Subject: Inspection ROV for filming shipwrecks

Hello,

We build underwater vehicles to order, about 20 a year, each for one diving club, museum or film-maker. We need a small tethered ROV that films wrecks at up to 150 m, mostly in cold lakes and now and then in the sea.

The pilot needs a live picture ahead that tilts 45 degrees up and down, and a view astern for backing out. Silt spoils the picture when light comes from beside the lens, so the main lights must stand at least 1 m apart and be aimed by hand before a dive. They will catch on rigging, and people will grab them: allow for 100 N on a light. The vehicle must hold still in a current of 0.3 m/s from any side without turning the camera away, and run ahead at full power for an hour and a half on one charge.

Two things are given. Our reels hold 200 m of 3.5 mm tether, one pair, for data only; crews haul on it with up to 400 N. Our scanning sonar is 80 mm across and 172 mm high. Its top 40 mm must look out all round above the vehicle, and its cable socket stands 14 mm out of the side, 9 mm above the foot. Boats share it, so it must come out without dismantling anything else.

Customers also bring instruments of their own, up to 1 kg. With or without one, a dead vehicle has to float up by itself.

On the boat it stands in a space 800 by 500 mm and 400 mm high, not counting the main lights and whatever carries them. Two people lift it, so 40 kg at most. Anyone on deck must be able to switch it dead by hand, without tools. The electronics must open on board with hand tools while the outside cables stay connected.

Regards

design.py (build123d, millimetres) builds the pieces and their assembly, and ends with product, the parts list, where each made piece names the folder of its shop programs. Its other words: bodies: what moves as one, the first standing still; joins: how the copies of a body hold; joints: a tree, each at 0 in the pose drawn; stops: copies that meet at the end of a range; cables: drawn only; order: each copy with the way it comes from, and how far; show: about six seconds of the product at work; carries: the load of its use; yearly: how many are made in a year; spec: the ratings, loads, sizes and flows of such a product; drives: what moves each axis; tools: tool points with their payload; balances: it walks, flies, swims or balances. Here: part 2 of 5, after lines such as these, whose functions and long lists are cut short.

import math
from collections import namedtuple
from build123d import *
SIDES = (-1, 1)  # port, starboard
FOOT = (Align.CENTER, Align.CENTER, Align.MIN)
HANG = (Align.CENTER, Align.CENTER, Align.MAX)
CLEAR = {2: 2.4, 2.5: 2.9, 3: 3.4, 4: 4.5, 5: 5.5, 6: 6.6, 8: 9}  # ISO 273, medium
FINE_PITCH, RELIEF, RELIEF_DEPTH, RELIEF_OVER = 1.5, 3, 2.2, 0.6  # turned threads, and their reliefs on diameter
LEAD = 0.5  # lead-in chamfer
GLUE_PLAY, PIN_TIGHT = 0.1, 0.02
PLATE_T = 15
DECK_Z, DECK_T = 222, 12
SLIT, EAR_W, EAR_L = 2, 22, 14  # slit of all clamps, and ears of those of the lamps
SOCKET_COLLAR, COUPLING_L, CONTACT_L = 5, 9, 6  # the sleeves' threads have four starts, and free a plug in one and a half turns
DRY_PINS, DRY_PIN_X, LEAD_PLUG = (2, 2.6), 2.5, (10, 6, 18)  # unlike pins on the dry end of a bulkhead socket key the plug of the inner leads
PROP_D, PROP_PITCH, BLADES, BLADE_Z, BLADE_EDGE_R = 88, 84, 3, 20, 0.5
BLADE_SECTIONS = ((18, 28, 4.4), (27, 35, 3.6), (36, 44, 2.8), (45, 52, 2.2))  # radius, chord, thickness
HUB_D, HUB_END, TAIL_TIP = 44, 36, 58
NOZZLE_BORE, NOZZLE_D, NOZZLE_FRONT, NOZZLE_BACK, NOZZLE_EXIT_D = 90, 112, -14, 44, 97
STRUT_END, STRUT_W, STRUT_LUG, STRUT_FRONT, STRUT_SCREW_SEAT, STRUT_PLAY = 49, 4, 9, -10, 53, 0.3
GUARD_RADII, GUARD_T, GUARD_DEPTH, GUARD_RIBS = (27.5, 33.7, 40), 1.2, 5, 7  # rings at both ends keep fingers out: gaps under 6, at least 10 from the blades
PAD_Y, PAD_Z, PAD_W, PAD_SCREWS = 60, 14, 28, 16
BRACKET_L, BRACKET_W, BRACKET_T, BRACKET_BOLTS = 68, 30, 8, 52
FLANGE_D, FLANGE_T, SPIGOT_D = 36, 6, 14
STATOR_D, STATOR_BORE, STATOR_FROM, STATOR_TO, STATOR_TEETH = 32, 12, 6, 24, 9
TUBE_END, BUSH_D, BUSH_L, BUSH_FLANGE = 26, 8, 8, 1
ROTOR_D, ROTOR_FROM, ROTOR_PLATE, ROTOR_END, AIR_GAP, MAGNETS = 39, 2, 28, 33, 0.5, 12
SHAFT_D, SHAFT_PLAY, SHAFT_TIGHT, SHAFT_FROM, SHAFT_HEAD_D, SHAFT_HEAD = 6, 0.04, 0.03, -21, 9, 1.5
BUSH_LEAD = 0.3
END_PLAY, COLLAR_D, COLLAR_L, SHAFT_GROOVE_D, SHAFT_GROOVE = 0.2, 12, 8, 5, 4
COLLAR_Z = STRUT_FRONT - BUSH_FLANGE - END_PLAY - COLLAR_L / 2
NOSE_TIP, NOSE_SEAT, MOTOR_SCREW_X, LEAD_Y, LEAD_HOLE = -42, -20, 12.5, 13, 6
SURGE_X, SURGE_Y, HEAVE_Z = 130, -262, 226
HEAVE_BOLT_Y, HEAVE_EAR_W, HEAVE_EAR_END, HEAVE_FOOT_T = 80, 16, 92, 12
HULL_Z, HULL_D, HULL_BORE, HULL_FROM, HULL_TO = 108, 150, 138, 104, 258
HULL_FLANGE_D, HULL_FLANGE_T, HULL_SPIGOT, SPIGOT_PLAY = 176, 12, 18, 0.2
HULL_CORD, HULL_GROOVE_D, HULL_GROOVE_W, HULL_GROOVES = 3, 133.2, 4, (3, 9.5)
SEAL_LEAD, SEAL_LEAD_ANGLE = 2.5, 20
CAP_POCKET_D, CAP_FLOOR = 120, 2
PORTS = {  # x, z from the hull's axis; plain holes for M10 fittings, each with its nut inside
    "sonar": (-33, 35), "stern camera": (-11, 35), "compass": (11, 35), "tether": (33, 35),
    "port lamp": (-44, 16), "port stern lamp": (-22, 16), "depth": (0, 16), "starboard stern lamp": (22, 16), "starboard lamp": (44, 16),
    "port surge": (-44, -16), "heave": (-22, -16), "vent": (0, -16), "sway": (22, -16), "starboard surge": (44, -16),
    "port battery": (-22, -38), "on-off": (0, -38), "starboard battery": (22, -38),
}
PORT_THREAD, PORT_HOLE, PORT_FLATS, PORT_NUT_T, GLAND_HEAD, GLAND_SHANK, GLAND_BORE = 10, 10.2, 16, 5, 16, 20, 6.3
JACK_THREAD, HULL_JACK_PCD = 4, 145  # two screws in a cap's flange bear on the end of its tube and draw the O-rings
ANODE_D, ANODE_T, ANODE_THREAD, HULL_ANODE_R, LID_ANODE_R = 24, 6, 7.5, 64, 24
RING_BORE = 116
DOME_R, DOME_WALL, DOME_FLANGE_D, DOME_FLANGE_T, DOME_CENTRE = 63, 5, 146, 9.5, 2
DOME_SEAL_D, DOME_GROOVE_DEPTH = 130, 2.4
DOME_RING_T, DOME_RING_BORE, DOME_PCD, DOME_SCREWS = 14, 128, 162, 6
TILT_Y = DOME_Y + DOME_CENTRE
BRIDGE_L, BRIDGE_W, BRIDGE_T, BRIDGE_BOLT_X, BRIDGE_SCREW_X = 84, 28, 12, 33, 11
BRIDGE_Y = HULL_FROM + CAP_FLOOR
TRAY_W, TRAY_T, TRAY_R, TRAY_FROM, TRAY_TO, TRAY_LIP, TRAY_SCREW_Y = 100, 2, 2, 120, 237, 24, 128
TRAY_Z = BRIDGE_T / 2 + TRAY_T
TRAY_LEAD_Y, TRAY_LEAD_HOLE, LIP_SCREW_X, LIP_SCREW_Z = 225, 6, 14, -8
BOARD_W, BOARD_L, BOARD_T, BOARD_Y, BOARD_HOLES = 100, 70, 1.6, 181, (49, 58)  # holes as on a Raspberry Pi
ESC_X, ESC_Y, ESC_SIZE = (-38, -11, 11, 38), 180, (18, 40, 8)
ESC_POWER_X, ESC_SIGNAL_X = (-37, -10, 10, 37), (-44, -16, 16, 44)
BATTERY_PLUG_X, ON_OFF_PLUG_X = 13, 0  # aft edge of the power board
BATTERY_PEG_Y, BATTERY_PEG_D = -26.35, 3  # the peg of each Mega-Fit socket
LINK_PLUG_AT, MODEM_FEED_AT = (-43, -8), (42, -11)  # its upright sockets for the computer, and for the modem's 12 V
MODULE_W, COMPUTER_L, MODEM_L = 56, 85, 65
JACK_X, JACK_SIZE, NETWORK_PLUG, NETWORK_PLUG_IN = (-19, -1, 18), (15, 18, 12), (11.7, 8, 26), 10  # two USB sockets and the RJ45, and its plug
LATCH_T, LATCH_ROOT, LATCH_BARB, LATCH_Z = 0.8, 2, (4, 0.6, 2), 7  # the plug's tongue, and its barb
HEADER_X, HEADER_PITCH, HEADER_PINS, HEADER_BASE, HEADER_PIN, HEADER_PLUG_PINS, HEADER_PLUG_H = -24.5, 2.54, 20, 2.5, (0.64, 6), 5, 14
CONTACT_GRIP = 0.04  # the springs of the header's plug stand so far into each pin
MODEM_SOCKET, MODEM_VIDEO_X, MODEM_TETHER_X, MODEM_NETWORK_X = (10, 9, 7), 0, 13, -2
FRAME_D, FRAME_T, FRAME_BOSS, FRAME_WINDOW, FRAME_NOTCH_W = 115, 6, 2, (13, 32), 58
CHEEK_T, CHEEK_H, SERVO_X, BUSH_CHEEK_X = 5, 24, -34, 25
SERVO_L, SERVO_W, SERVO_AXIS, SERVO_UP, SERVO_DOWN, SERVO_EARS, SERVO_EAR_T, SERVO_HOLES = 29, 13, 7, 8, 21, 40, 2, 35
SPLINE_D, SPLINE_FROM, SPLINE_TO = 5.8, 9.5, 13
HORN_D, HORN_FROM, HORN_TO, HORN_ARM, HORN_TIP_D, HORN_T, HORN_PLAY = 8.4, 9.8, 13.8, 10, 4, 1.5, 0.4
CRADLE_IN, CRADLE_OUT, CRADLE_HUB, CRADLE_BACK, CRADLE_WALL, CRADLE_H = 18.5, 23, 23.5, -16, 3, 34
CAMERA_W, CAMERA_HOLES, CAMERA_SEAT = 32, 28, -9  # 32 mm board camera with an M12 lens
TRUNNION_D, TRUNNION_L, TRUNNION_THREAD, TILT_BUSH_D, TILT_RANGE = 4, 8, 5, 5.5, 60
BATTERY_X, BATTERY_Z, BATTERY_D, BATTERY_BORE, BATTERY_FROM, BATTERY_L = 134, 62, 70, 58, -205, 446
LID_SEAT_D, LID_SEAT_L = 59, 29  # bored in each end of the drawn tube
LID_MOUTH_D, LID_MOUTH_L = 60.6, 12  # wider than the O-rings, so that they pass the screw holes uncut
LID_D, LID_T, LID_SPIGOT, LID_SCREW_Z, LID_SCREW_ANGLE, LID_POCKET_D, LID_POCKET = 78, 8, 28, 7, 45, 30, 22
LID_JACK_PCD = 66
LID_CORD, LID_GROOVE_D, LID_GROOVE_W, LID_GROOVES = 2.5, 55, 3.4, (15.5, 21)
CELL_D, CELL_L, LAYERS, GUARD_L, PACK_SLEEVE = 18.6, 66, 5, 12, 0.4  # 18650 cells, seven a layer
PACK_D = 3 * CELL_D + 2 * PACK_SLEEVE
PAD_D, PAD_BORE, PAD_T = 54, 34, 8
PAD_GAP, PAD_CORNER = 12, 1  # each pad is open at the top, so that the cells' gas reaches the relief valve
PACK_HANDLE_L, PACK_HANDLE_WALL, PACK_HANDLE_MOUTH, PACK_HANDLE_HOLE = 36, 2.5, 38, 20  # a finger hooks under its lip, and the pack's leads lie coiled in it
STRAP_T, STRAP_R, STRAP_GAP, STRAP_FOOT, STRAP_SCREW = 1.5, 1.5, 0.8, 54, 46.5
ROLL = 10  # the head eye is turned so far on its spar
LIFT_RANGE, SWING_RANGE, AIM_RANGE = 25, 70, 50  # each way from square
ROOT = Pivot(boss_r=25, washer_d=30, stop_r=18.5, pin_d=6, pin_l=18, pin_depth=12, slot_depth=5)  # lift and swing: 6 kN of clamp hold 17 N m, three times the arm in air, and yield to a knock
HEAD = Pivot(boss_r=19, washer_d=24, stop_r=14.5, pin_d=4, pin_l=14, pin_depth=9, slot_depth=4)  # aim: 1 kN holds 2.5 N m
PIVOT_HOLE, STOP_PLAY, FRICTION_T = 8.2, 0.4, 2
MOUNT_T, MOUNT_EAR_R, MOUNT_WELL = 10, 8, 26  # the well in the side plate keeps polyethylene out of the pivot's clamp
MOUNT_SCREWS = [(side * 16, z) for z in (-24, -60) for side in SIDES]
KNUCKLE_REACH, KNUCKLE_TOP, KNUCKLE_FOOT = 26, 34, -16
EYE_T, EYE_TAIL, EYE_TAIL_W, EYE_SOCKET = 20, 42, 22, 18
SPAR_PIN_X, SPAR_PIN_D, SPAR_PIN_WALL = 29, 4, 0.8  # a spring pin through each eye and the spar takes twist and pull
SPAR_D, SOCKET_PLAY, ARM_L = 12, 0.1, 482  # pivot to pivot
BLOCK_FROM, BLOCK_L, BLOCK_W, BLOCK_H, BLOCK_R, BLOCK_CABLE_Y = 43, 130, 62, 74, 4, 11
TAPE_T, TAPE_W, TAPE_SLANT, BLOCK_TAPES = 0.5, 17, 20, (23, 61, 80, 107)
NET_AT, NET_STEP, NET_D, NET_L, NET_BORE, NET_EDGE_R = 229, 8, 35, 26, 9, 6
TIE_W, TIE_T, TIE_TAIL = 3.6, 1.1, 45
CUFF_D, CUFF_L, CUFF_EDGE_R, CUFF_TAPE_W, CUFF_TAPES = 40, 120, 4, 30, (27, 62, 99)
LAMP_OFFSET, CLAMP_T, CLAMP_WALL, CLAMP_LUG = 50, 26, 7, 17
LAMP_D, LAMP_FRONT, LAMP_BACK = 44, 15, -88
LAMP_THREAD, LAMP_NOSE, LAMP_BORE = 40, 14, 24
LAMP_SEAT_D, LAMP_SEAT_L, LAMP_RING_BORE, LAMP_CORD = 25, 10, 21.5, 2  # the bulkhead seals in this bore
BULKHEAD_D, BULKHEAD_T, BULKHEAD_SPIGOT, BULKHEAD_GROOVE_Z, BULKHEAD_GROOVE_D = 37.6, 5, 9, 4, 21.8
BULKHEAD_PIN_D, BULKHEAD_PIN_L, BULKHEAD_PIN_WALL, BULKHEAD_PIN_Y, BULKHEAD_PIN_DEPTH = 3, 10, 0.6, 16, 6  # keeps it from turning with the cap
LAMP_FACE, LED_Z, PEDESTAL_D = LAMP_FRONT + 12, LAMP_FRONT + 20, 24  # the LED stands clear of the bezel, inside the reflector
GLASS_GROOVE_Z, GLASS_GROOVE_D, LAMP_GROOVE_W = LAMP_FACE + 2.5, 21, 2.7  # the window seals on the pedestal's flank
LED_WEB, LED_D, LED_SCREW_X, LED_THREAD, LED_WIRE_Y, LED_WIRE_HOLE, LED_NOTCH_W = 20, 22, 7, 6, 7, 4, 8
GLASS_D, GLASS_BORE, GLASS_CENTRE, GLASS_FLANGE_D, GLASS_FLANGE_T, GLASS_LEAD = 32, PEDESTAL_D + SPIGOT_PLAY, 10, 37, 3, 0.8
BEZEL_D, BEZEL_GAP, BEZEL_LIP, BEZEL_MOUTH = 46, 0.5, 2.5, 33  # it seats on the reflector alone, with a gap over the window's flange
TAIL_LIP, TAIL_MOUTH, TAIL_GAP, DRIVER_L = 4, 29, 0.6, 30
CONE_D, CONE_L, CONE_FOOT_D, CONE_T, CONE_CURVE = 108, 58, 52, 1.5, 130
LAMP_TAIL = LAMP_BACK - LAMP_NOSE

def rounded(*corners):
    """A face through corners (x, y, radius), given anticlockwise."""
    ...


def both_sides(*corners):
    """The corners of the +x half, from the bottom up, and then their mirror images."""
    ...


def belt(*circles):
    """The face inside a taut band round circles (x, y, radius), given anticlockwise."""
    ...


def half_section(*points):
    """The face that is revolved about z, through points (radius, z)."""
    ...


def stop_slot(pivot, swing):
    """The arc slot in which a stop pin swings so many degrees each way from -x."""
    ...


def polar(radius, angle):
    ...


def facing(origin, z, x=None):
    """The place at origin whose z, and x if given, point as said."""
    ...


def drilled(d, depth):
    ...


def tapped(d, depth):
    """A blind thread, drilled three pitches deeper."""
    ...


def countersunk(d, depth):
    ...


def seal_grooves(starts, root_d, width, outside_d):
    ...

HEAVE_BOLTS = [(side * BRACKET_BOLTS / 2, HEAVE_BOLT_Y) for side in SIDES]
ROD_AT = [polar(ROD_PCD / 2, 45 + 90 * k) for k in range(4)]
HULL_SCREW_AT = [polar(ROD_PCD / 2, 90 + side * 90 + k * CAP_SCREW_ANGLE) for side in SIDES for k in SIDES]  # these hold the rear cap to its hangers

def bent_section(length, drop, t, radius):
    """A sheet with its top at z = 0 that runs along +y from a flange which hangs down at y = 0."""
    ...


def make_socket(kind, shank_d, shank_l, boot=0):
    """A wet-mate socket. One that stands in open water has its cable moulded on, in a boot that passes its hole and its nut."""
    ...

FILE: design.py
def make_plug(kind):
    """A wet-mate plug in its fluted locking sleeve."""
    with BuildPart() as plug:
        Cylinder(kind.sleeve_d / 2, kind.sleeve_l, align=FOOT)
        fillet(plug.edges().sort_by(Axis.Z)[-1], 3)
        with Locations((0, 0, 3)):
            with PolarLocations(kind.sleeve_d / 2 + 0.8, 8):
                Cylinder(1.6, kind.sleeve_l - 8, align=FOOT, mode=Mode.SUBTRACT)
        if kind.tail:
            with Locations((0, 0, kind.sleeve_l)):
                Cone(5, 3.5, kind.tail, align=FOOT)
        Cylinder(kind.thread / 2, COUPLING_L + 1, align=FOOT, mode=Mode.SUBTRACT)
        with Locations((0, 0, COUPLING_L + 1)):
            with PolarLocations(kind.thread / 4, kind.contacts):
                Cylinder(kind.contact_d / 2, CONTACT_L, align=HANG)
    return plug.part


def make_bulkhead_socket(kind):
    socket = make_socket(kind, PORT_THREAD, GLAND_SHANK)
    with BuildPart() as bulkhead:
        add(socket)
        for side, d in zip(SIDES, DRY_PINS):
            with Locations((side * DRY_PIN_X, 0, -GLAND_SHANK)):
                Cylinder(d / 2, CONTACT_L, align=HANG)
    return bulkhead.part


def make_lead_plug():
    with BuildPart() as plug:
        Box(*LEAD_PLUG, align=HANG)
        fillet(plug.edges().filter_by(Axis.Z), 1.5)
        for side, d in zip(SIDES, DRY_PINS):
            with Locations((side * DRY_PIN_X, 0)):
                drilled(d - CONTACT_GRIP, CONTACT_L + 1)
    return plug.part


def plug_end(kind):
    """How far a plug's cable starts from the wall that its socket sits on."""
    return SOCKET_COLLAR + kind.sleeve_l + kind.tail


# ---- Thruster

STRUT_ANGLES = [45 + 90 * k for k in range(4)]
STRUT_SCREWS = [facing((*polar(STRUT_SCREW_SEAT, a), STRUT_FRONT / 2), (*polar(1, a), 0)) for a in STRUT_ANGLES]
PAD_HOLES = [(i * PAD_SCREWS / 2, k * PAD_SCREWS / 2) for i in SIDES for k in SIDES]
MOTOR_SCREWS = [(side * MOTOR_SCREW_X, 0) for side in SIDES]


def finger_guard(start, inner, outer, ribs, first):
    """Rings with bevelled edges, on thin ribs that run from one radius to another."""
    wall, edge, stop = GUARD_T / 2, GUARD_T / 4, start + GUARD_DEPTH
    with Locations((0, 0, start)):
        with PolarLocations(inner, ribs, first):
            Box(outer - inner, GUARD_T, GUARD_DEPTH, align=(Align.MIN, Align.CENTER, Align.MIN))
    for r in GUARD_RADII:
        revolve(half_section((r - edge, start), (r + edge, start), (r + wall, start + GUARD_T), (r + wall, stop - GUARD_T),
                             (r + edge, stop), (r - edge, stop), (r - wall, stop - GUARD_T), (r - wall, start + GUARD_T)))


def make_nozzle():
    throat, outside = NOZZLE_BORE / 2, NOZZLE_D / 2
    lip = (throat + 7, NOZZLE_FRONT)
    with BuildPart() as nozzle:
        with BuildSketch(Plane.XZ):
            with BuildLine():
                Line((throat, NOZZLE_BACK), (throat, 2))
                Bezier((throat, 2), (throat, -6), (throat + 2, NOZZLE_FRONT), lip)
                Bezier(lip, (outside - 1, NOZZLE_FRONT), (outside, NOZZLE_FRONT + 2), (outside, STRUT_FRONT + 2))
                Bezier((outside, STRUT_FRONT + 2), (outside, 12), (outside - 4, 30), (NOZZLE_EXIT_D / 2, NOZZLE_BACK))
                Line((NOZZLE_EXIT_D / 2, NOZZLE_BACK), (throat, NOZZLE_BACK))
            make_face()
        revolve(axis=Axis.Z)
        with BuildSketch(Plane.XZ.offset(-PAD_Y)):
            with Locations((0, PAD_Z)):
                RectangleRounded(PAD_W, PAD_W, 6)
        extrude(amount=PAD_Y - throat - 1)
        finger_guard(NOZZLE_BACK - GUARD_DEPTH, GUARD_RADII[0], throat + 1, GUARD_RIBS, 90)
        with Locations(*[facing((x, PAD_Y, PAD_Z + z), (0, 1, 0)) for x, z in PAD_HOLES]):
            drilled(5, 9)  # M4 inserts
        with PolarLocations(0, 4, STRUT_ANGLES[0]):
            Box(STRUT_END + STRUT_PLAY, STRUT_LUG + 2 * STRUT_PLAY, -2 * NOZZLE_FRONT, align=(Align.MIN, Align.CENTER, Align.MAX), mode=Mode.SUBTRACT)  # seats of the struts
        with Locations(*STRUT_SCREWS):
            Cylinder(3.2, 6, align=FOOT, mode=Mode.SUBTRACT)
            drilled(CLEAR[3], 5)
    return nozzle.part


def make_strut_ring():
    with BuildPart() as ring:
        Cylinder(HUB_D / 2, -STRUT_FRONT, align=HANG)
        for angle in STRUT_ANGLES:
            with BuildSketch(Plane((0, 0, STRUT_FRONT / 2), x_dir=(0, 0, 1), z_dir=(*polar(1, angle), 0))):
                Ellipse(-STRUT_FRONT / 2 - 0.2, STRUT_W / 2 + 0.5)
            extrude(amount=STRUT_END - 1)
        with PolarLocations(STRUT_END, 4, STRUT_ANGLES[0]):
            Box(STRUT_LUG + 1, STRUT_LUG, -STRUT_FRONT, align=(Align.MAX, Align.CENTER, Align.MAX))
        finger_guard((STRUT_FRONT - GUARD_DEPTH) / 2, HUB_D / 2 - 1, GUARD_RADII[-1], 4, 0)  # the struts carry it too
        with Locations(*STRUT_SCREWS):
            drilled(2.4, 13.5)
        CounterBoreHole(SPIGOT_D / 2 + 0.2, FLANGE_D / 2 + 0.2, FLANGE_T)
        with Locations(*MOTOR_SCREWS):
            Hole(CLEAR[3] / 2)
        with Locations((0, LEAD_Y, -FLANGE_T)):
            Hole(LEAD_HOLE / 2 + 0.5)
    return ring.part


def make_nose_cone():
    with BuildPart() as nose:
        with BuildSketch(Plane.XZ):
            with Locations((0, STRUT_FRONT)):
                Ellipse(HUB_D / 2, STRUT_FRONT - NOSE_TIP)
                Rectangle(HUB_D, 2 * HUB_D, align=(Align.MIN, Align.MAX), mode=Mode.INTERSECT)
        revolve(axis=Axis.Z)
        with Locations((0, 0, STRUT_FRONT)):
            drilled(COLLAR_D + 4, STRUT_FRONT - SHAFT_FROM + 2)  # room for the collar
            Box(LEAD_HOLE + 1, HUB_D, 17, align=(Align.CENTER, Align.MIN, Align.MAX), mode=Mode.SUBTRACT)  # the cable's way out
        with Locations(*[(x, y, NOSE_SEAT) for x, y in MOTOR_SCREWS]):
            Hole(CLEAR[3] / 2)
            drilled(6.2, -NOSE_TIP)
    return nose.part


def make_bearing_tube():
    seat, spigot, flange = STATOR_BORE / 2 - 0.03, SPIGOT_D / 2, FLANGE_D / 2
    with BuildPart() as tube:
        revolve(half_section((0, STRUT_FRONT), (spigot - LEAD, STRUT_FRONT), (spigot, STRUT_FRONT + LEAD), (spigot, -FLANGE_T), (flange - LEAD, -FLANGE_T),
                             (flange, LEAD - FLANGE_T), (flange, 0), (spigot, 0), (spigot, STATOR_FROM), (seat, STATOR_FROM),
                             (seat, TUBE_END - LEAD), (seat - LEAD, TUBE_END), (0, TUBE_END)))
        Hole(BUSH_D / 2)  # H7
        chamfer(tube.edges().filter_by(GeomType.CIRCLE).group_by(SortBy.RADIUS)[0], BUSH_LEAD)
        with Locations(*MOTOR_SCREWS):
            Hole(1.5)
        with Locations((0, LEAD_Y)):
            Hole(LEAD_HOLE / 2)
    return tube.part


def make_thruster_shaft():
    journal, seat, head = (SHAFT_D - SHAFT_PLAY) / 2, (SHAFT_D + SHAFT_TIGHT) / 2, SHAFT_HEAD_D / 2
    with BuildPart() as shaft:
        revolve(half_section((0, SHAFT_FROM), (journal - LEAD, SHAFT_FROM), (journal, SHAFT_FROM + LEAD), (journal, ROTOR_PLATE - 0.5), (seat, ROTOR_PLATE),
                             (seat, ROTOR_END), (head, ROTOR_END), (head, ROTOR_END + SHAFT_HEAD), (0, ROTOR_END + SHAFT_HEAD)))
        seal_grooves([COLLAR_Z - SHAFT_GROOVE / 2], SHAFT_GROOVE_D, SHAFT_GROOVE, SHAFT_D)  # takes the collar's set screw
    return shaft.part


def make_stator():
    with BuildPart() as stator:
        with Locations((0, 0, STATOR_FROM)):
            Cylinder(STATOR_D / 2, STATOR_TO - STATOR_FROM, align=FOOT)
            Cylinder(STATOR_BORE / 2, STATOR_TO, align=FOOT, mode=Mode.SUBTRACT)
            with PolarLocations(STATOR_D / 2, STATOR_TEETH, 90 + 180 / STATOR_TEETH):
                Box(12, 1.2, STATOR_TO, align=FOOT, mode=Mode.SUBTRACT)
        with Locations((0, 0, STATOR_FROM - 3)):
            with PolarLocations(STATOR_D / 2 - 4.5, STATOR_TEETH, 90):
                Box(6, 4.4, STATOR_TO - STATOR_FROM + 6, align=FOOT)  # coils
    return stator.part


def make_magnet_rotor():
    with BuildPart() as rotor:
        boss = TUBE_END + BUSH_FLANGE + END_PLAY
        revolve(half_section((SHAFT_D / 2, boss), (6, boss), (6, ROTOR_PLATE), (ROTOR_D / 2 - 1.2, ROTOR_PLATE), (ROTOR_D / 2 - 1.2, ROTOR_FROM),
                             (ROTOR_D / 2, ROTOR_FROM), (ROTOR_D / 2, ROTOR_END), (SHAFT_D / 2, ROTOR_END)))
        with Locations((0, 0, STATOR_FROM)):
            with PolarLocations(STATOR_D / 2 + AIR_GAP, MAGNETS):
                Box(2.2, 6.5, STATOR_TO - STATOR_FROM, align=(Align.MIN, Align.CENTER, Align.MIN))
        with Locations(*[(x, y, ROTOR_END) for x, y in MOTOR_SCREWS]):
            drilled(3, ROTOR_END - ROTOR_PLATE)
    return rotor.part


def blade_section(chord, thickness):
    """A lens with two round edges, which pushes alike ahead and astern."""
    with BuildSketch() as section:
        with BuildLine():
            for side in SIDES:
                edge, nose = side * (chord / 2 - BLADE_EDGE_R), side * BLADE_EDGE_R
                ThreePointArc((edge, nose), (0, side * thickness / 2), (-edge, nose))
                ThreePointArc((edge, -nose), (edge + nose, 0), (edge, nose))
        make_face()
    return section.sketch


def make_left_propeller():
    with BuildPart() as blade:
        for radius, chord, thickness in BLADE_SECTIONS:
            with BuildSketch(Plane.YZ.offset(radius)):
                with Locations((0, BLADE_Z)):
                    add(blade_section(chord, thickness), rotation=-math.degrees(math.atan(PROP_PITCH / (2 * math.pi * radius))))
        loft()
        Cylinder(PROP_D / 2, TAIL_TIP, align=FOOT, mode=Mode.INTERSECT)
    with BuildPart() as propeller:
        with BuildSketch(Plane.XZ):
            with BuildLine():
                Polyline((0, TAIL_TIP), (0, 1), (HUB_D / 2, 1), (HUB_D / 2, HUB_END))
                Bezier((HUB_D / 2, HUB_END), (HUB_D / 2, HUB_END + 10), (10, TAIL_TIP), (0, TAIL_TIP))
            make_face()
        revolve(axis=Axis.Z)
        with PolarLocations(0, BLADES, 90):
            add(blade.part)
        with Locations((0, 0, ROTOR_END)):
            drilled(ROTOR_D + 0.4, ROTOR_END)
            Cylinder(SHAFT_HEAD_D / 2 + 0.5, SHAFT_HEAD + 0.5, align=FOOT, mode=Mode.SUBTRACT)
        with Locations(*[(x, y, HUB_END) for x, y in MOTOR_SCREWS]):
            drilled(CLEAR[3], HUB_END - ROTOR_END)
            Cylinder(3.1, TAIL_TIP, align=FOOT, mode=Mode.SUBTRACT)
    return propeller.part


def make_right_propeller():
    with BuildPart() as propeller:
        add(mirror(make_left_propeller(), Plane.YZ, mode=Mode.PRIVATE))
    return propeller.part


def make_thruster_bracket():
    with BuildPart() as bracket:
        with BuildSketch():
            add(belt((BRACKET_BOLTS / 2, 0, (BRACKET_L - BRACKET_BOLTS) / 2), (PAD_SCREWS / 2, PAD_SCREWS / 2, (BRACKET_W - PAD_SCREWS) / 2),
                     (-PAD_SCREWS / 2, PAD_SCREWS / 2, (BRACKET_W - PAD_SCREWS) / 2), (-BRACKET_BOLTS / 2, 0, (BRACKET_L - BRACKET_BOLTS) / 2),
                     (-PAD_SCREWS / 2, -PAD_SCREWS / 2, (BRACKET_W - PAD_SCREWS) / 2), (PAD_SCREWS / 2, -PAD_SCREWS / 2, (BRACKET_W - PAD_SCREWS) / 2)))
        extrude(amount=BRACKET_T)
        with Locations(*[(x, y, BRACKET_T) for x, y in PAD_HOLES]):
            countersunk(4, BRACKET_T)
        with Locations(*[(side * BRACKET_BOLTS / 2, 0) for side in SIDES]):
            Hole(3)  # M5 inserts
    return bracket.part


def make_heave_bracket():
    """An angle that hangs under the deck, at z = 0, and reaches up to the pad of the nozzle in the duct."""
    back, pad = PAD_Y + BRACKET_T, HEAVE_Z + PAD_Z - DECK_Z
    outer, inner = (BRACKET_BOLTS + HEAVE_EAR_W) / 2, (BRACKET_BOLTS - HEAVE_EAR_W) / 2
    with BuildPart() as bracket:
        with BuildSketch():
            add(rounded(*both_sides((outer, PAD_Y, 3), (outer, HEAVE_EAR_END, 6), (inner, HEAVE_EAR_END, 6), (inner, back, 3))))
        extrude(amount=-HEAVE_FOOT_T)
        with BuildSketch(Plane.XZ.offset(-back)):
            add(rounded(*both_sides((BRACKET_W / 2, -HEAVE_FOOT_T, 0), (BRACKET_W / 2, pad + BRACKET_W / 2, 6))))
        extrude(amount=BRACKET_T)
        with Locations(*[facing((x, back, pad + z), (0, 1, 0)) for x, z in PAD_HOLES]):
            countersunk(4, BRACKET_T)
        with Locations(*HEAVE_BOLTS):
            Hole(3)  # M5 inserts
    return bracket.part


# ---- Pressure housings


def housing_tube(outside, bore, length):
    """The wall of a tube, with lead-ins for the O-rings and the hangers at each end."""
    mouth = bore / 2 + SEAL_LEAD * math.tan(math.radians(SEAL_LEAD_ANGLE))
    end = [(outside / 2, LEAD), (outside / 2 - LEAD, 0), (mouth, 0), (bore / 2, SEAL_LEAD)]
    return half_section(*[(r, length - z) for r, z in end], *reversed(end))


def housing_cap(flange_d, flange_t, bore, spigot):
    """A flange under z = 0, and the spigot that enters the tube."""
    flange, plug = flange_d / 2, (bore - SPIGOT_PLAY) / 2
    return half_section((0, -flange_t), (flange - LEAD, -flange_t), (flange, LEAD - flange_t), (flange, -LEAD), (flange - LEAD, 0), (plug, 0), (plug, spigot - 1), (plug - 1, spigot), (0, spigot))


def make_hull_tube():
    with BuildPart() as tube:
        revolve(housing_tube(HULL_D, HULL_BORE, HULL_TO - HULL_FROM))
    return tube.part


BRIDGE_THREAD = 8.5
PORT_HOLE_AT = [(x, -z) for x, z in PORTS.values()]
HULL_JACK_AT = [polar(HULL_JACK_PCD / 2, 70 + 180 * k) for k in range(2)]
HULL_ANODE = facing((0, HULL_ANODE_R, -HULL_FLANGE_T), (0, 0, -1))


def make_rear_cap():
    """z points to the bow and y down."""
    with BuildPart() as cap:
        revolve(housing_cap(HULL_FLANGE_D, HULL_FLANGE_T, HULL_BORE, HULL_SPIGOT))
        seal_grooves(HULL_GROOVES, HULL_GROOVE_D, HULL_GROOVE_W, HULL_BORE)
        with Locations((0, 0, HULL_SPIGOT)):
            drilled(CAP_POCKET_D, HULL_SPIGOT - CAP_FLOOR)
        with Locations(*PORT_HOLE_AT):
            Hole(PORT_HOLE / 2)
        with Locations(*ROD_AT):
            Hole(CLEAR[5] / 2)
        with Locations(*HULL_SCREW_AT):
            Hole(2.5)
        with Locations(*HULL_JACK_AT):
            Hole(JACK_THREAD / 2)
        with Locations(HULL_ANODE):
            tapped(5, ANODE_THREAD)
        with Locations(*[(side * BRIDGE_BOLT_X, 0, CAP_FLOOR) for side in SIDES]):
            tapped(4, BRIDGE_THREAD)
    return cap.part


DOME_SCREW_AT = [polar(DOME_PCD / 2, 360 / DOME_SCREWS * k) for k in range(DOME_SCREWS)]


def make_front_ring():
    with BuildPart() as ring:
        revolve(housing_cap(HULL_FLANGE_D, HULL_FLANGE_T, HULL_BORE, HULL_SPIGOT))
        seal_grooves(HULL_GROOVES, HULL_GROOVE_D, HULL_GROOVE_W, HULL_BORE)
        revolve(half_section((0, -HULL_FLANGE_T), (RING_BORE / 2, -HULL_FLANGE_T), (RING_BORE / 2, HULL_SPIGOT - 1), (RING_BORE / 2 + 1, HULL_SPIGOT), (0, HULL_SPIGOT)), mode=Mode.SUBTRACT)
        seal_grooves([-HULL_FLANGE_T], DOME_SEAL_D, DOME_GROOVE_DEPTH, DOME_SEAL_D + 2 * HULL_GROOVE_W)
        with Locations(*ROD_AT):
            Hole(2.5)
        with Locations(*DOME_SCREW_AT):
            Hole(2)
    return ring.part


def make_dome():
    with BuildPart() as dome:
        with BuildSketch(Plane.XZ):
            with Locations((0, DOME_CENTRE)):
                Circle(DOME_R)
            Rectangle(DOME_FLANGE_D, DOME_FLANGE_T, align=(Align.CENTER, Align.MIN))
            with Locations((0, DOME_CENTRE)):
                Circle(DOME_R - DOME_WALL, mode=Mode.SUBTRACT)
            Rectangle(DOME_FLANGE_D, DOME_FLANGE_D, align=(Align.MIN, Align.MIN), mode=Mode.INTERSECT)
        revolve(axis=Axis.Z)
    return dome.part


def make_dome_ring():
    outside, seat, mouth = HULL_FLANGE_D / 2, DOME_FLANGE_D / 2 + 0.5, DOME_RING_BORE / 2
    with BuildPart() as ring:
        revolve(half_section((seat + LEAD, 0), (outside - LEAD, 0), (outside, LEAD), (outside, DOME_RING_T - 1.5), (outside - 1.5, DOME_RING_T), (mouth, DOME_RING_T),
                             (mouth, DOME_FLANGE_T), (seat, DOME_FLANGE_T), (seat, LEAD)))
        with Locations(*DOME_SCREW_AT):
            Hole(CLEAR[4] / 2)
    return ring.part


LID_SCREW_ANGLES = [-90 + side * LID_SCREW_ANGLE for side in SIDES]  # each side of the top, where a key reaches them in the frame
LID_THREAD = 9
LID_COLLAR_R = (LID_MOUTH_D - SPIGOT_PLAY) / 2
LID_JACK_AT = [(0, side * LID_JACK_PCD / 2) for side in SIDES]
LID_ANODE = facing((LID_ANODE_R, 0, -LID_T), (0, 0, -1))


def radial(radius, z):
    return [facing((*polar(radius, angle), z), (*polar(1, angle), 0)) for angle in LID_SCREW_ANGLES]


def make_battery_tube():
    mouth, seat = LID_MOUTH_D / 2, LID_SEAT_D / 2
    end = [(BATTERY_D / 2, 0), (mouth + LEAD, 0), (mouth, LEAD), (mouth, LID_MOUTH_L), (seat, LID_MOUTH_L + SEAL_LEAD), (seat, LID_SEAT_L), (BATTERY_BORE / 2, LID_SEAT_L + 1)]
    with BuildPart() as tube:
        revolve(half_section(*[(r, BATTERY_L - z) for r, z in end], *reversed(end)))
        with Locations(*radial(BATTERY_D / 2, LID_SCREW_Z), *radial(BATTERY_D / 2, BATTERY_L - LID_SCREW_Z)):
            countersunk(4, 8)
    return tube.part


def make_battery_cap():
    with BuildPart() as cap:
        revolve(housing_cap(LID_D, LID_T, LID_SEAT_D, LID_SPIGOT))
        Cylinder(LID_COLLAR_R, LID_MOUTH_L - LEAD, align=FOOT)
        seal_grooves(LID_GROOVES, LID_GROOVE_D, LID_GROOVE_W, LID_SEAT_D)
        with Locations((0, 0, LID_SPIGOT)):
            CounterBoreHole(PORT_HOLE / 2, LID_POCKET_D / 2, LID_POCKET)
        with Locations(*LID_JACK_AT):
            Hole(JACK_THREAD / 2)
        with Locations(LID_ANODE):
            tapped(5, ANODE_THREAD)
        with Locations(*radial(LID_COLLAR_R, LID_SCREW_Z)):
            tapped(4, LID_THREAD)
    return cap.part

PACK_L = LAYERS * CELL_L + GUARD_L


def make_battery_pack():
    """Protection board, fuse and thermistor, and then the layers of cells, in a round insulating sleeve."""
    with BuildPart() as pack:
        Cylinder(PACK_D / 2, PACK_L, align=FOOT)
        fillet(pack.edges().filter_by(GeomType.CIRCLE), 2)
        seal_grooves([GUARD_L + k * CELL_L for k in range(LAYERS)], PACK_D - 2 * PACK_SLEEVE, 1.5, PACK_D)  # it shrinks in between the layers
    return pack.part


def make_pack_handle():
    """A cup; its floor, at z = 0, is bonded to the pack."""
    outside, inside, lip = PACK_D / 2, PACK_D / 2 - PACK_HANDLE_WALL, PACK_HANDLE_L - PACK_HANDLE_WALL
    with BuildPart() as handle:
        revolve(half_section((PACK_HANDLE_HOLE / 2, 0), (outside, 0), (outside, PACK_HANDLE_L), (PACK_HANDLE_MOUTH / 2, PACK_HANDLE_L), (PACK_HANDLE_MOUTH / 2, lip),
                             (inside, lip), (inside, PACK_HANDLE_WALL), (PACK_HANDLE_HOLE / 2, PACK_HANDLE_WALL)))
        fillet(handle.edges().filter_by(GeomType.CIRCLE), 1)
    return handle.part


def make_pack_pad():
    with BuildPart() as pad:
        Cylinder(PAD_D / 2, PAD_T, align=FOOT)
        Hole(PAD_BORE / 2)
        Box(PAD_GAP, PAD_D, PAD_T, align=(Align.CENTER, Align.MAX, Align.MIN), mode=Mode.SUBTRACT)
        fillet(pad.edges().filter_by(Axis.Z).filter_by(lambda edge: edge.center().Y < -PAD_GAP), PAD_CORNER)
    return pad.part


STRAP_BEND_Y = STRAP_GAP + STRAP_T + STRAP_R  # the centre of each foot's bend
STRAP_BEND_X = math.sqrt((BATTERY_D / 2 + STRAP_T + STRAP_R) ** 2 - STRAP_BEND_Y**2)


def make_battery_strap():
    """Stands on the tube's axis, its width along z."""
    inside, outside, top = BATTERY_D / 2, BATTERY_D / 2 + STRAP_T, STRAP_GAP + STRAP_T
    with BuildPart() as strap:
        with BuildSketch():
            with BuildLine():
                Polyline((STRAP_BEND_X, top), (STRAP_FOOT, top), (STRAP_FOOT, STRAP_GAP), (STRAP_BEND_X, STRAP_GAP))
                for radius, y in ((inside, STRAP_GAP), (outside, top)):
                    meet = Vector(STRAP_BEND_X, STRAP_BEND_Y).normalized() * radius
                    TangentArc((STRAP_BEND_X, y), meet, tangent=(-1, 0))
                    ThreePointArc(meet, polar(radius, 45), (0, radius))
                mirror(about=Plane.YZ)
            make_face()
        extrude(amount=PLATE_T / 2, both=True)
        with Locations(*[facing((side * STRAP_SCREW, top, 0), (0, 1, 0)) for side in SIDES]):
            drilled(CLEAR[5], STRAP_T)
    return strap.part


def make_port_fitting(bore):
    """An M10 penetrator, vent plug or sensor: a hexagon with its face seal, and a nose."""
    with BuildPart() as fitting:
        with BuildSketch():
            RegularPolygon(PORT_FLATS / 2, 6, major_radius=False)
        extrude(amount=GLAND_HEAD / 2)
        Cylinder(6, GLAND_HEAD if bore else GLAND_HEAD - 5, align=FOOT)
        Cylinder(PORT_THREAD / 2, GLAND_SHANK, align=HANG)
        if bore:
            Hole(bore / 2)
    return fitting.part


# ---- Inside the hull

BOARD_POSTS = [(i * BOARD_HOLES[0] / 2, k * BOARD_HOLES[1] / 2) for k in SIDES for i in SIDES]
TRAY_HOLES = [  # x, y in the vehicle, diameter
    *[(x, BOARD_Y + y, CLEAR[2.5]) for x, y in BOARD_POSTS], *[(side * BRIDGE_SCREW_X, TRAY_SCREW_Y, CLEAR[4]) for side in SIDES],
    *[(x, TRAY_LEAD_Y, TRAY_LEAD_HOLE) for x in ESC_SIGNAL_X],
]


def make_heat_bridge():
    with BuildPart() as bridge:
        Box(BRIDGE_L, BRIDGE_W, BRIDGE_T, align=(Align.CENTER, Align.MIN, Align.CENTER))
        with Locations(*[facing((side * BRIDGE_BOLT_X, 0, 0), (0, 1, 0)) for side in SIDES]):
            Hole(CLEAR[4] / 2)
        with Locations(*[(side * BRIDGE_SCREW_X, TRAY_SCREW_Y - BRIDGE_Y) for side in SIDES]):
            Hole(2)
    return bridge.part


def make_tray():
    """Its lip is at y = 0, and it runs aft along +y."""
    with BuildPart() as tray:
        extrude(bent_section(TRAY_TO - TRAY_FROM, TRAY_LIP, TRAY_T, TRAY_R), TRAY_W / 2, both=True)
        for x, y, d in TRAY_HOLES:
            with Locations((x, TRAY_TO - y)):
                drilled(d, TRAY_T)
        with Locations(*[facing((side * LIP_SCREW_X, TRAY_T, LIP_SCREW_Z - TRAY_Z), (0, 1, 0)) for side in SIDES]):
            drilled(CLEAR[3], TRAY_T)
    return tray.part


def bare_board(width, length, shift=0):
    with BuildSketch() as outline:
        with Locations((0, shift)):
            RectangleRounded(width, length, 3)
        with Locations(*BOARD_POSTS):
            Circle(1.35, mode=Mode.SUBTRACT)
    return outline.sketch


def make_power_board():
    with BuildPart() as board:
        extrude(bare_board(BOARD_W, BOARD_L), BOARD_T)
        with Locations(*[(side * BATTERY_PLUG_X, BATTERY_PEG_Y) for side in SIDES]):
            Hole(BATTERY_PEG_D / 2)
    return board.part


def make_control_board():
    with BuildPart() as board:
        extrude(bare_board(BOARD_W, BOARD_L), BOARD_T)
    return board.part


JACK_MOUTH = COMPUTER_L - MODEM_L / 2
HEADER_PLUG_Y = (HEADER_PLUG_PINS - HEADER_PINS) * HEADER_PITCH / 2  # on the first ten pins: 5 V, ground and the serial line


def make_computer():
    pin, pin_h = HEADER_PIN
    with BuildPart() as board:
        extrude(bare_board(MODULE_W, COMPUTER_L, (COMPUTER_L - MODEM_L) / 2), BOARD_T)
        with Locations(*[(x, JACK_MOUTH, BOARD_T) for x in JACK_X]):
            Box(*JACK_SIZE, align=(Align.CENTER, Align.MAX, Align.MIN))  # USB and network sockets
        with Locations(facing((JACK_X[2], JACK_MOUTH, BOARD_T + JACK_SIZE[2] / 2), (0, 1, 0), (1, 0, 0))):
            Box(NETWORK_PLUG[0] + 0.2, NETWORK_PLUG[1] + 0.2, NETWORK_PLUG_IN, align=HANG, mode=Mode.SUBTRACT)
            with Locations((0, (NETWORK_PLUG[1] + LATCH_BARB[1]) / 2, LATCH_Z - NETWORK_PLUG_IN)):
                Box(*[size + 0.2 for size in LATCH_BARB], mode=Mode.SUBTRACT)
        with Locations((2, -3, BOARD_T)):
            Box(15, 15, 7, align=FOOT)  # processor under its sink
        with Locations((HEADER_X, 0, BOARD_T)):
            Box(2 * HEADER_PITCH, HEADER_PINS * HEADER_PITCH, HEADER_BASE, align=FOOT)
            with GridLocations(HEADER_PITCH, HEADER_PITCH, 2, HEADER_PINS):
                Box(pin, pin, HEADER_BASE + pin_h, align=FOOT)
    return board.part


def make_network_plug():
    with BuildPart() as plug:
        Box(*NETWORK_PLUG, align=FOOT)
        with Locations((0, NETWORK_PLUG[1] / 2 - LATCH_T, LATCH_ROOT)):
            Box(NETWORK_PLUG[0], 1, NETWORK_PLUG[2], align=(Align.CENTER, Align.MAX, Align.MIN), mode=Mode.SUBTRACT)  # frees the tongue
        with Locations((0, NETWORK_PLUG[1] / 2, LATCH_Z)):
            Box(*LATCH_BARB, align=(Align.CENTER, Align.MIN, Align.CENTER))
    return plug.part


def make_header_plug():
    pin, pin_h = HEADER_PIN
    with BuildPart() as plug:
        Box(2 * HEADER_PITCH, HEADER_PLUG_PINS * HEADER_PITCH, HEADER_PLUG_H, align=FOOT)
        with GridLocations(HEADER_PITCH, HEADER_PITCH, 2, HEADER_PLUG_PINS):
            Box(pin, pin - CONTACT_GRIP, pin_h + 1, align=FOOT, mode=Mode.SUBTRACT)
    return plug.part


def make_tether_modem():
    """Its parts hang toward the computer."""
    with BuildPart() as board:
        extrude(bare_board(MODULE_W, MODEM_L), BOARD_T)
        Box(30, 34, 5, align=HANG)  # shielded line module
        with Locations(facing((MODEM_VIDEO_X, -MODEM_L / 2), (0, 0, -1), (1, 0, 0)), facing((MODEM_TETHER_X, -MODEM_L / 2), (0, 0, -1), (1, 0, 0)),
                       facing((MODEM_NETWORK_X, MODEM_L / 2), (0, 0, -1), (-1, 0, 0)), facing((MODULE_W / 2, MODEM_FEED_AT[1]), (0, 0, -1), (0, 1, 0))):
            Box(*MODEM_SOCKET, align=(Align.CENTER, Align.MAX, Align.MIN))  # sockets for the stern camera, the tether, the network and 12 V
    return board.part


def make_motor_controller():
    with BuildPart() as esc:
        Box(*ESC_SIZE, align=HANG)
        fillet(esc.edges().filter_by(Axis.Y).group_by(Axis.Z)[0], 2)
    return esc.part


FRAME_FACE = TRAY_TO + FRAME_T - TILT_Y
SERVO_SCREW_Y = [SERVO_AXIS - SERVO_L / 2 + side * SERVO_HOLES / 2 for side in SIDES]


def make_camera_frame():
    """Built round the tilt axis, which is x."""
    low, high = FRAME_WINDOW
    with BuildPart() as frame:
        with BuildSketch(Plane.XZ.offset(-FRAME_FACE)):
            with Locations((0, (low + high) / 2)):
                SlotOverall(FRAME_D - 24, high - low)
                Rectangle(FRAME_NOTCH_W, FRAME_D, align=(Align.CENTER, Align.MIN))  # open in front of the computer's sockets
        window = extrude(amount=FRAME_T, mode=Mode.PRIVATE)
        with BuildSketch(Plane.XZ.offset(-FRAME_FACE)):
            Circle(FRAME_D / 2)
        extrude(amount=FRAME_T)
        add(window, mode=Mode.SUBTRACT)
        for x, tip in ((SERVO_X + SERVO_EAR_T, 15), (BUSH_CHEEK_X, 12)):
            with BuildSketch(Plane.YZ.offset(x)):
                add(rounded((FRAME_FACE, -CHEEK_H / 2, 0), (tip, -CHEEK_H / 2, 8), (tip, CHEEK_H / 2, 8), (FRAME_FACE, CHEEK_H / 2, 0)))
            extrude(amount=CHEEK_T)
        with Locations((SERVO_X, SERVO_AXIS - SERVO_L / 2, 0)):
            Box(4 * CHEEK_T, SERVO_L + 0.5, SERVO_W + 0.5, mode=Mode.SUBTRACT)
        with Locations(*[facing((SERVO_X, y, 0), (-1, 0, 0)) for y in SERVO_SCREW_Y]):
            drilled(1.8, SERVO_EAR_T + CHEEK_T)
        with Locations(facing((BUSH_CHEEK_X, 0, 0), (-1, 0, 0))):
            drilled(TILT_BUSH_D, CHEEK_T)
        with Locations(*[facing((side * LIP_SCREW_X, FRAME_FACE + FRAME_BOSS, LIP_SCREW_Z), (0, 1, 0)) for side in SIDES]):
            Cylinder(3.5, FRAME_BOSS, align=HANG)
            drilled(2.4, FRAME_T + FRAME_BOSS)
    return frame.part


CAMERA_SCREWS = [facing((i * CAMERA_HOLES / 2, CAMERA_SEAT, k * CAMERA_HOLES / 2), (0, 1, 0)) for i in SIDES for k in SIDES]


def horn_outline(play=0):
    return belt((0, 0, (HORN_D + play) / 2), (-HORN_ARM, 0, (HORN_TIP_D + play) / 2))


def make_camera_cradle():
    with BuildPart() as cradle:
        with BuildSketch(Plane.YZ):
            add(belt((0, 0, 7), (CRADLE_BACK + 1, CRADLE_H / 2 - 1, 1), (CRADLE_BACK + 1, 1 - CRADLE_H / 2, 1)))
        extrude(amount=CRADLE_OUT, both=True)
        with Locations(Rot(0, 90, 0)):
            Cylinder(6, 2 * CRADLE_HUB)
        with Locations((0, CRADLE_BACK + CRADLE_WALL, 0)):
            Box(2 * CRADLE_IN, CRADLE_H, 2 * CRADLE_H, align=(Align.CENTER, Align.MIN, Align.CENTER), mode=Mode.SUBTRACT)
        with Locations(*CAMERA_SCREWS):
            Cylinder(2.5, CAMERA_SEAT - CRADLE_BACK - 1, align=HANG)
            drilled(1.8, CAMERA_SEAT - CRADLE_BACK)
        with BuildSketch(Plane.YZ.offset(SERVO_X + HORN_TO)):
            add(horn_outline(HORN_PLAY))
        extrude(amount=-HORN_TO, mode=Mode.SUBTRACT)  # the servo's horn keys into this pocket
        with Locations(facing((-CRADLE_HUB, 0, 0), (-1, 0, 0))):
            drilled(CLEAR[2.5], CRADLE_HUB)
        with Locations(facing((CRADLE_HUB, 0, 0), (1, 0, 0))):
            drilled(4, CRADLE_HUB)  # M3 insert
    return cradle.part


def make_bow_camera():
    with BuildPart() as camera:
        Box(CAMERA_W, CAMERA_W, BOARD_T, align=FOOT)
        with GridLocations(CAMERA_HOLES, CAMERA_HOLES, 2, 2):
            Hole(1.2)
        Box(16, 16, 10, align=FOOT)
        Cylinder(6, 22, align=FOOT)
        with Locations((0, 0, 22)):
            Cylinder(8, 5, align=FOOT)
            Sphere(5.5)
    return camera.part


def make_servo_case():
    middle = SERVO_AXIS - SERVO_L / 2
    with BuildPart() as case:
        with Locations((middle, 0, -SERVO_DOWN)):
            Box(SERVO_L, SERVO_W, SERVO_DOWN + SERVO_UP, align=FOOT)
        fillet(case.edges().filter_by(Axis.Z), 1)
        with Locations((middle, 0)):
            Box(SERVO_EARS, SERVO_W, SERVO_EAR_T, align=FOOT)
        with Locations(*[(x, 0) for x in SERVO_SCREW_Y]):
            Hole(1.2)
        Cylinder(5.5, SPLINE_FROM, align=FOOT)
        with Locations((0, 0, SPLINE_FROM)):
            drilled(SPLINE_D + 0.1, 4)
    return case.part


def make_servo_output():
    with BuildPart() as output:
        with Locations((0, 0, SPLINE_TO)):
            Cylinder(SPLINE_D / 2, SPLINE_TO - SPLINE_FROM + 4, align=HANG)
            drilled(2.5, 5)
    return output.part


def make_servo_horn():
    with BuildPart() as horn:
        with BuildSketch(Plane.XY.offset(HORN_TO)):
            add(horn_outline())
        extrude(amount=-HORN_T)
        with Locations((0, 0, HORN_TO)):
            Cylinder(HORN_D / 2, HORN_TO - HORN_FROM, align=HANG)
            Hole(CLEAR[2.5] / 2)
        with Locations((0, 0, SPLINE_TO)):
            drilled(SPLINE_D, SPLINE_TO)
    return horn.part


def make_sachet(width, height, thickness):
    with BuildPart() as sachet:
        Box(width, height, thickness, align=FOOT)
        fillet(sachet.edges().group_by(Axis.Z)[-1], thickness / 3)
    return sachet.part


# ---- Lamp arms

PIVOT_THREAD = 12
EYE_PIN = facing((SPAR_PIN_X, EYE_TAIL_W / 2, -EYE_T / 2), (0, 1, 0))


def pinch_ring(bore, wall):
    """A ring with a pair of ears toward +x; the slit between them is sawn last."""
    with BuildSketch() as ring:
        Circle(bore / 2 + wall)
        RectangleRounded(bore / 2 + wall + EAR_L, EAR_W, 3, align=(Align.MIN, Align.CENTER))
    return ring.sketch


def pinch_x(bore, wall):
    return bore / 2 + wall + EAR_L / 2 - 1


def pinch_cuts(bore, wall, thickness):
    """Bore, slit, and the M5 screw hole across the slit; the far ear is tapped."""
    Hole(bore / 2)
    Box(bore, SLIT, 3 * thickness, align=(Align.MIN, Align.CENTER, Align.CENTER), mode=Mode.SUBTRACT)
    with Locations(facing((pinch_x(bore, wall), EAR_W / 2, thickness / 2), (0, 1, 0))):
        drilled(5, EAR_W)
        drilled(CLEAR[5], EAR_W / 2)


def hollows(outline):
    """The corners at which an outline turns inward."""
    face = outline.face()
    return [v for v in outline.vertices() if sum(face.is_inside(Vector(v) + Vector(*polar(0.2, 15 * k + 7))) for k in range(24)) > 13]


def pin_hole(pivot):
    """Diameter and depth of the seat of a stop pin; the slot's floor keeps the pin in it."""
    return pivot.pin_d - PIN_TIGHT, pivot.pin_depth + 1


def mount_outline():
    return belt((0, 0, ROOT.boss_r), *[(x, y, MOUNT_EAR_R) for x, y in MOUNT_SCREWS[2:]])


def make_arm_mount():
    """The friction face, with the stop slot, is on top at z = 0; y is up on the vehicle."""
    with BuildPart() as mount:
        extrude(mount_outline(), -MOUNT_T)
        Hole(PIVOT_HOLE / 2)
        extrude(stop_slot(ROOT, LIFT_RANGE), ROOT.slot_depth, dir=(0, 0, -1), mode=Mode.SUBTRACT)
        with Locations(*MOUNT_SCREWS):
            Hole(3)
    return mount.part


def knuckle_outline():
    with BuildSketch() as outline:
        add(rounded((0, -ROOT.boss_r, 2), (KNUCKLE_REACH, -ROOT.boss_r, 0), (KNUCKLE_REACH, ROOT.boss_r, 0), (0, ROOT.boss_r, 2)))
        with Locations((KNUCKLE_REACH, 0)):
            Circle(ROOT.boss_r)
    return outline.sketch


def make_knuckle():
    """The lift axis is x; the swing axis stands on it."""
    with BuildPart() as knuckle:
        with BuildSketch(Plane.XY.offset(KNUCKLE_FOOT)):
            add(knuckle_outline())
        extrude(amount=KNUCKLE_TOP - KNUCKLE_FOOT)
        with Locations((KNUCKLE_REACH, 0, KNUCKLE_TOP), facing((0, 0, 0), (-1, 0, 0))):
            tapped(8, PIVOT_THREAD)
        with Locations((KNUCKLE_REACH - ROOT.stop_r, 0, KNUCKLE_TOP), facing((0, -ROOT.stop_r, 0), (-1, 0, 0))):
            drilled(*pin_hole(ROOT))
    return knuckle.part


def eye_outline(pivot):
    with BuildSketch() as outline:
        Circle(pivot.boss_r)
        RectangleRounded(EYE_TAIL, EYE_TAIL_W, 2, align=(Align.MIN, Align.CENTER))
        fillet(hollows(outline), 9)
    return outline.sketch


def make_spar_eye(pivot, swing):
    """The friction face, with the stop slot, is on top at z = 0."""
    with BuildPart() as eye:
        extrude(eye_outline(pivot), -EYE_T)
        Hole(PIVOT_HOLE / 2)
        extrude(stop_slot(pivot, swing), pivot.slot_depth, dir=(0, 0, -1), mode=Mode.SUBTRACT)
        with Locations(facing((EYE_TAIL, 0, -EYE_T / 2), (1, 0, 0))):
            CounterSinkHole((SPAR_D + SOCKET_PLAY) / 2, SPAR_D / 2 + 2 * LEAD, EYE_TAIL - EYE_SOCKET, 90)
        with Locations(EYE_PIN):
            drilled(SPAR_PIN_D, EYE_TAIL_W)
    return eye.part


def make_root_eye():
    return make_spar_eye(ROOT, SWING_RANGE)


def make_head_eye():
    return make_spar_eye(HEAD, AIM_RANGE)


def spar_pin_holes(side):
    """The hole for the head eye is turned against that for the root eye, which sets the lamp's roll."""
    return [facing((*polar(SPAR_D / 2, angle), x - EYE_SOCKET), (*polar(1, angle), 0)) for x, angle in ((SPAR_PIN_X, 0), (ARM_L - SPAR_PIN_X, -side * ROLL))]


def make_spar(side):
    with BuildPart() as spar:
        Cylinder(SPAR_D / 2, ARM_L - 2 * EYE_SOCKET, align=FOOT)
        with Locations(*spar_pin_holes(side)):
            Hole(SPAR_PIN_D / 2)
    return spar.part


def make_port_spar():
    return make_spar(-1)


def make_starboard_spar():
    return make_spar(1)


LUG_TOP = -EYE_T / 2 - FRICTION_T


def lamp_clamp_outline():
    with BuildSketch() as outline:
        add(pinch_ring(LAMP_D, CLAMP_WALL))
        add(rounded((-LAMP_OFFSET - CLAMP_T / 2, LUG_TOP - CLAMP_LUG, 4), (0, LUG_TOP - CLAMP_LUG, 0), (0, LUG_TOP, 0), (-LAMP_OFFSET - CLAMP_T / 2, LUG_TOP, 1)))
        fillet(hollows(outline), 4.2)
    return outline.sketch


def make_lamp_clamp():
    with BuildPart() as clamp:
        extrude(lamp_clamp_outline(), CLAMP_T)
        pinch_cuts(LAMP_D, CLAMP_WALL, CLAMP_T)
        with Locations(facing((-LAMP_OFFSET, LUG_TOP, CLAMP_T / 2), (0, 1, 0))):
            drilled(8, CLAMP_LUG)
        with Locations(facing((HEAD.stop_r - LAMP_OFFSET, LUG_TOP, CLAMP_T / 2), (0, 1, 0))):
            drilled(*pin_hole(HEAD))
    return clamp.part


def block_section(grow=0):
    with BuildSketch(Plane.YZ) as section:
        with Locations((0, (BLOCK_H - SPAR_D) / 2)):
            RectangleRounded(BLOCK_W + 2 * grow, BLOCK_H + 2 * grow, BLOCK_R + grow)
    return section.sketch


BLOCK_GROOVES = [(0, 0, SPAR_D + GLUE_PLAY), *[(side * BLOCK_CABLE_Y, (LEAD_HOLE - SPAR_D) / 2, LEAD_HOLE) for side in SIDES]]  # y, z, width


def make_root_float():
    """The spar lies along x, in the groove of its underside, with the lamp's cable beside it."""
    with BuildPart() as block:
        extrude(block_section(), BLOCK_L)
        with BuildSketch(Plane.YZ):
            for y, z, d in BLOCK_GROOVES:
                with Locations((y, z)):
                    Circle(d / 2)
                    Rectangle(d, d, align=(Align.CENTER, Align.MAX))
        extrude(amount=BLOCK_L, mode=Mode.SUBTRACT)
    return block.part


def make_block_tape():
    with BuildPart() as tape:
        extrude(block_section(TAPE_T), BLOCK_L, both=True)
        extrude(block_section(), BLOCK_L, both=True, mode=Mode.SUBTRACT)
        with Locations(Location((0, 0, (BLOCK_H - SPAR_D) / 2), (0, -TAPE_SLANT, 0))):
            Box(TAPE_W, BLOCK_L, BLOCK_L, mode=Mode.INTERSECT)
    return tape.part


def make_round_float(d, length, bore, edge):
    with BuildPart() as body:
        Cylinder(d / 2, length, align=FOOT)
        fillet(body.edges().filter_by(GeomType.CIRCLE), edge)
        Hole(bore / 2)
    return body.part


def make_net_float():
    return make_round_float(NET_D, NET_L, NET_BORE, NET_EDGE_R)


def make_cuff_float():
    return make_round_float(CUFF_D, CUFF_L, SPAR_D + GLUE_PLAY, CUFF_EDGE_R)


def make_cuff_tape():
    with BuildPart() as tape:
        Cylinder(CUFF_D / 2 + TAPE_T, CUFF_TAPE_W)
        Hole(CUFF_D / 2)
    return tape.part


NET_Z = (SPAR_D + NET_D) / 2


def make_cable_tie():
    """Drawn tight through a net float's bore and round the spar, its tail left standing."""
    high = NET_Z - math.sqrt((NET_BORE / 2) ** 2 - (TIE_W / 2) ** 2) - 0.2
    circles = [(0, 0, SPAR_D / 2), (NET_L / 2, high, 0.2), (-NET_L / 2, high, 0.2)]
    with BuildPart() as tie:
        with BuildSketch(Plane.YZ):
            add(belt(*[(y, z, r + TIE_T) for y, z, r in circles]))
            add(belt(*circles), mode=Mode.SUBTRACT)
            with Locations((NET_L / 2 + TIE_T / 2, high - 3)):
                Rectangle(4.5, 5, align=(Align.MIN, Align.MIN))
            with Locations((NET_L / 2 + 2.5, high)):
                Rectangle(TIE_T, TIE_TAIL, align=(Align.MIN, Align.MIN))
        extrude(amount=TIE_W / 2, both=True)
    return tie.part


# ---- Lamp


BULKHEAD_PIN_SEAT = facing((0, BULKHEAD_PIN_Y, LAMP_TAIL), (0, 0, -1))


def make_lamp_body():
    outside, thread, seat, pedestal = LAMP_D / 2, LAMP_THREAD / 2, LAMP_SEAT_D / 2, PEDESTAL_D / 2
    mouth = seat + SEAL_LEAD * math.tan(math.radians(SEAL_LEAD_ANGLE))
    with BuildPart() as body:
        revolve(half_section((0, LAMP_TAIL + LAMP_SEAT_L), (seat, LAMP_TAIL + LAMP_SEAT_L), (seat, LAMP_TAIL + SEAL_LEAD), (mouth, LAMP_TAIL),
                             (thread - 1, LAMP_TAIL), (thread, LAMP_TAIL + 1), (thread, LAMP_BACK), (outside, LAMP_BACK),
                             (outside, LAMP_FRONT), (thread, LAMP_FRONT), (thread, LAMP_FACE - 1), (thread - 1, LAMP_FACE), (pedestal, LAMP_FACE),
                             (pedestal, LED_Z - LEAD), (pedestal - LEAD, LED_Z), (0, LED_Z)))
        seal_grooves([LAMP_BACK - RELIEF, LAMP_FRONT + CONE_T], LAMP_THREAD - RELIEF_DEPTH, RELIEF, LAMP_THREAD)  # thread reliefs
        seal_grooves([GLASS_GROOVE_Z], GLASS_GROOVE_D, LAMP_GROOVE_W, PEDESTAL_D)
        with Locations((0, 0, LED_Z - LED_WEB)):
            drilled(LAMP_BORE, LED_Z - LAMP_TAIL)
        with Locations(*[(side * LED_SCREW_X, 0, LED_Z) for side in SIDES]):
            tapped(2.5, LED_THREAD)
        with Locations((0, LED_WIRE_Y, LED_Z)):
            drilled(LED_WIRE_HOLE, LED_WEB)
        with Locations(BULKHEAD_PIN_SEAT):
            drilled(BULKHEAD_PIN_D, BULKHEAD_PIN_DEPTH)
    return body.part


BEZEL_FROM, BEZEL_STEP = LAMP_FRONT + CONE_T, LAMP_FACE + GLASS_FLANGE_T + BEZEL_GAP


def make_lamp_bezel():
    outside, thread, top = BEZEL_D / 2, LAMP_THREAD / 2, BEZEL_STEP + BEZEL_LIP
    with BuildPart() as bezel:
        revolve(half_section((thread, BEZEL_FROM), (outside, BEZEL_FROM), (outside, top - 1), (outside - 1, top), (BEZEL_MOUTH / 2, top), (BEZEL_MOUTH / 2, BEZEL_STEP), (thread, BEZEL_STEP)))
        seal_grooves([BEZEL_STEP - RELIEF], LAMP_THREAD - 1, RELIEF, LAMP_THREAD + RELIEF_OVER)  # thread relief
    return bezel.part


def make_lamp_bulkhead():
    """Carries the socket. It is pushed straight in, so the leads behind it are never twisted."""
    with BuildPart() as bulkhead:
        revolve(housing_cap(BULKHEAD_D, BULKHEAD_T, LAMP_SEAT_D, BULKHEAD_SPIGOT))
        seal_grooves([BULKHEAD_GROOVE_Z], BULKHEAD_GROOVE_D, LAMP_GROOVE_W, LAMP_SEAT_D)
        Hole(PORT_HOLE / 2)
        with Locations((0, BULKHEAD_PIN_Y)):
            Hole(CLEAR[BULKHEAD_PIN_D] / 2)
    return bulkhead.part


TAIL_SKIRT = BULKHEAD_T + LAMP_NOSE - TAIL_GAP


def make_lamp_cap():
    """A threaded ring; its lip, at z = 0, holds the bulkhead in."""
    outside, thread, mouth = LAMP_D / 2, LAMP_THREAD / 2, TAIL_MOUTH / 2
    with BuildPart() as cap:
        revolve(half_section((mouth, -TAIL_LIP), (outside - 2, -TAIL_LIP), (outside, 2 - TAIL_LIP), (outside, TAIL_SKIRT), (thread, TAIL_SKIRT), (thread, 0), (mouth, 0)))
        seal_grooves([0], LAMP_THREAD - 1, RELIEF, LAMP_THREAD + RELIEF_OVER)  # thread relief
    return cap.part


def make_lamp_window():
    """A dome round the LED, so that its widest rays pass unbent to the reflector."""
    bore, outside, flange = GLASS_BORE / 2, GLASS_D / 2, GLASS_FLANGE_D / 2
    with BuildPart() as window:
        with BuildSketch(Plane.XZ):
            with BuildLine():
                Polyline((bore, GLASS_CENTRE), (bore, 2 * GLASS_LEAD), (bore + GLASS_LEAD, 0), (flange, 0), (flange, GLASS_FLANGE_T), (outside, GLASS_FLANGE_T), (outside, GLASS_CENTRE))
                for radius in (bore, outside):
                    CenterArc((0, GLASS_CENTRE), radius, 0, 90)
                Line((0, GLASS_CENTRE + bore), (0, GLASS_CENTRE + outside))
            make_face()
        revolve(axis=Axis.Z)
    return window.part


def reflector_line():
    """The inside of the reflector, from its hole to its rim."""
    foot = (CONE_FOOT_D / 2, CONE_T)
    with BuildLine() as line:
        Line((LAMP_THREAD / 2 + 0.15, CONE_T), foot)
        RadiusArc(foot, (CONE_D / 2 - CONE_T, CONE_L), -CONE_CURVE)
        fillet(line.vertices().sort_by_distance((*foot, 0))[0], 4)
    return line.wire()


def make_reflector():
    with BuildPart() as reflector:
        with BuildSketch(Plane.XZ):
            with BuildLine():
                add(reflector_line())
                offset(amount=CONE_T, side=Side.RIGHT)
            make_face()
        revolve(axis=Axis.Z)
    return reflector.part
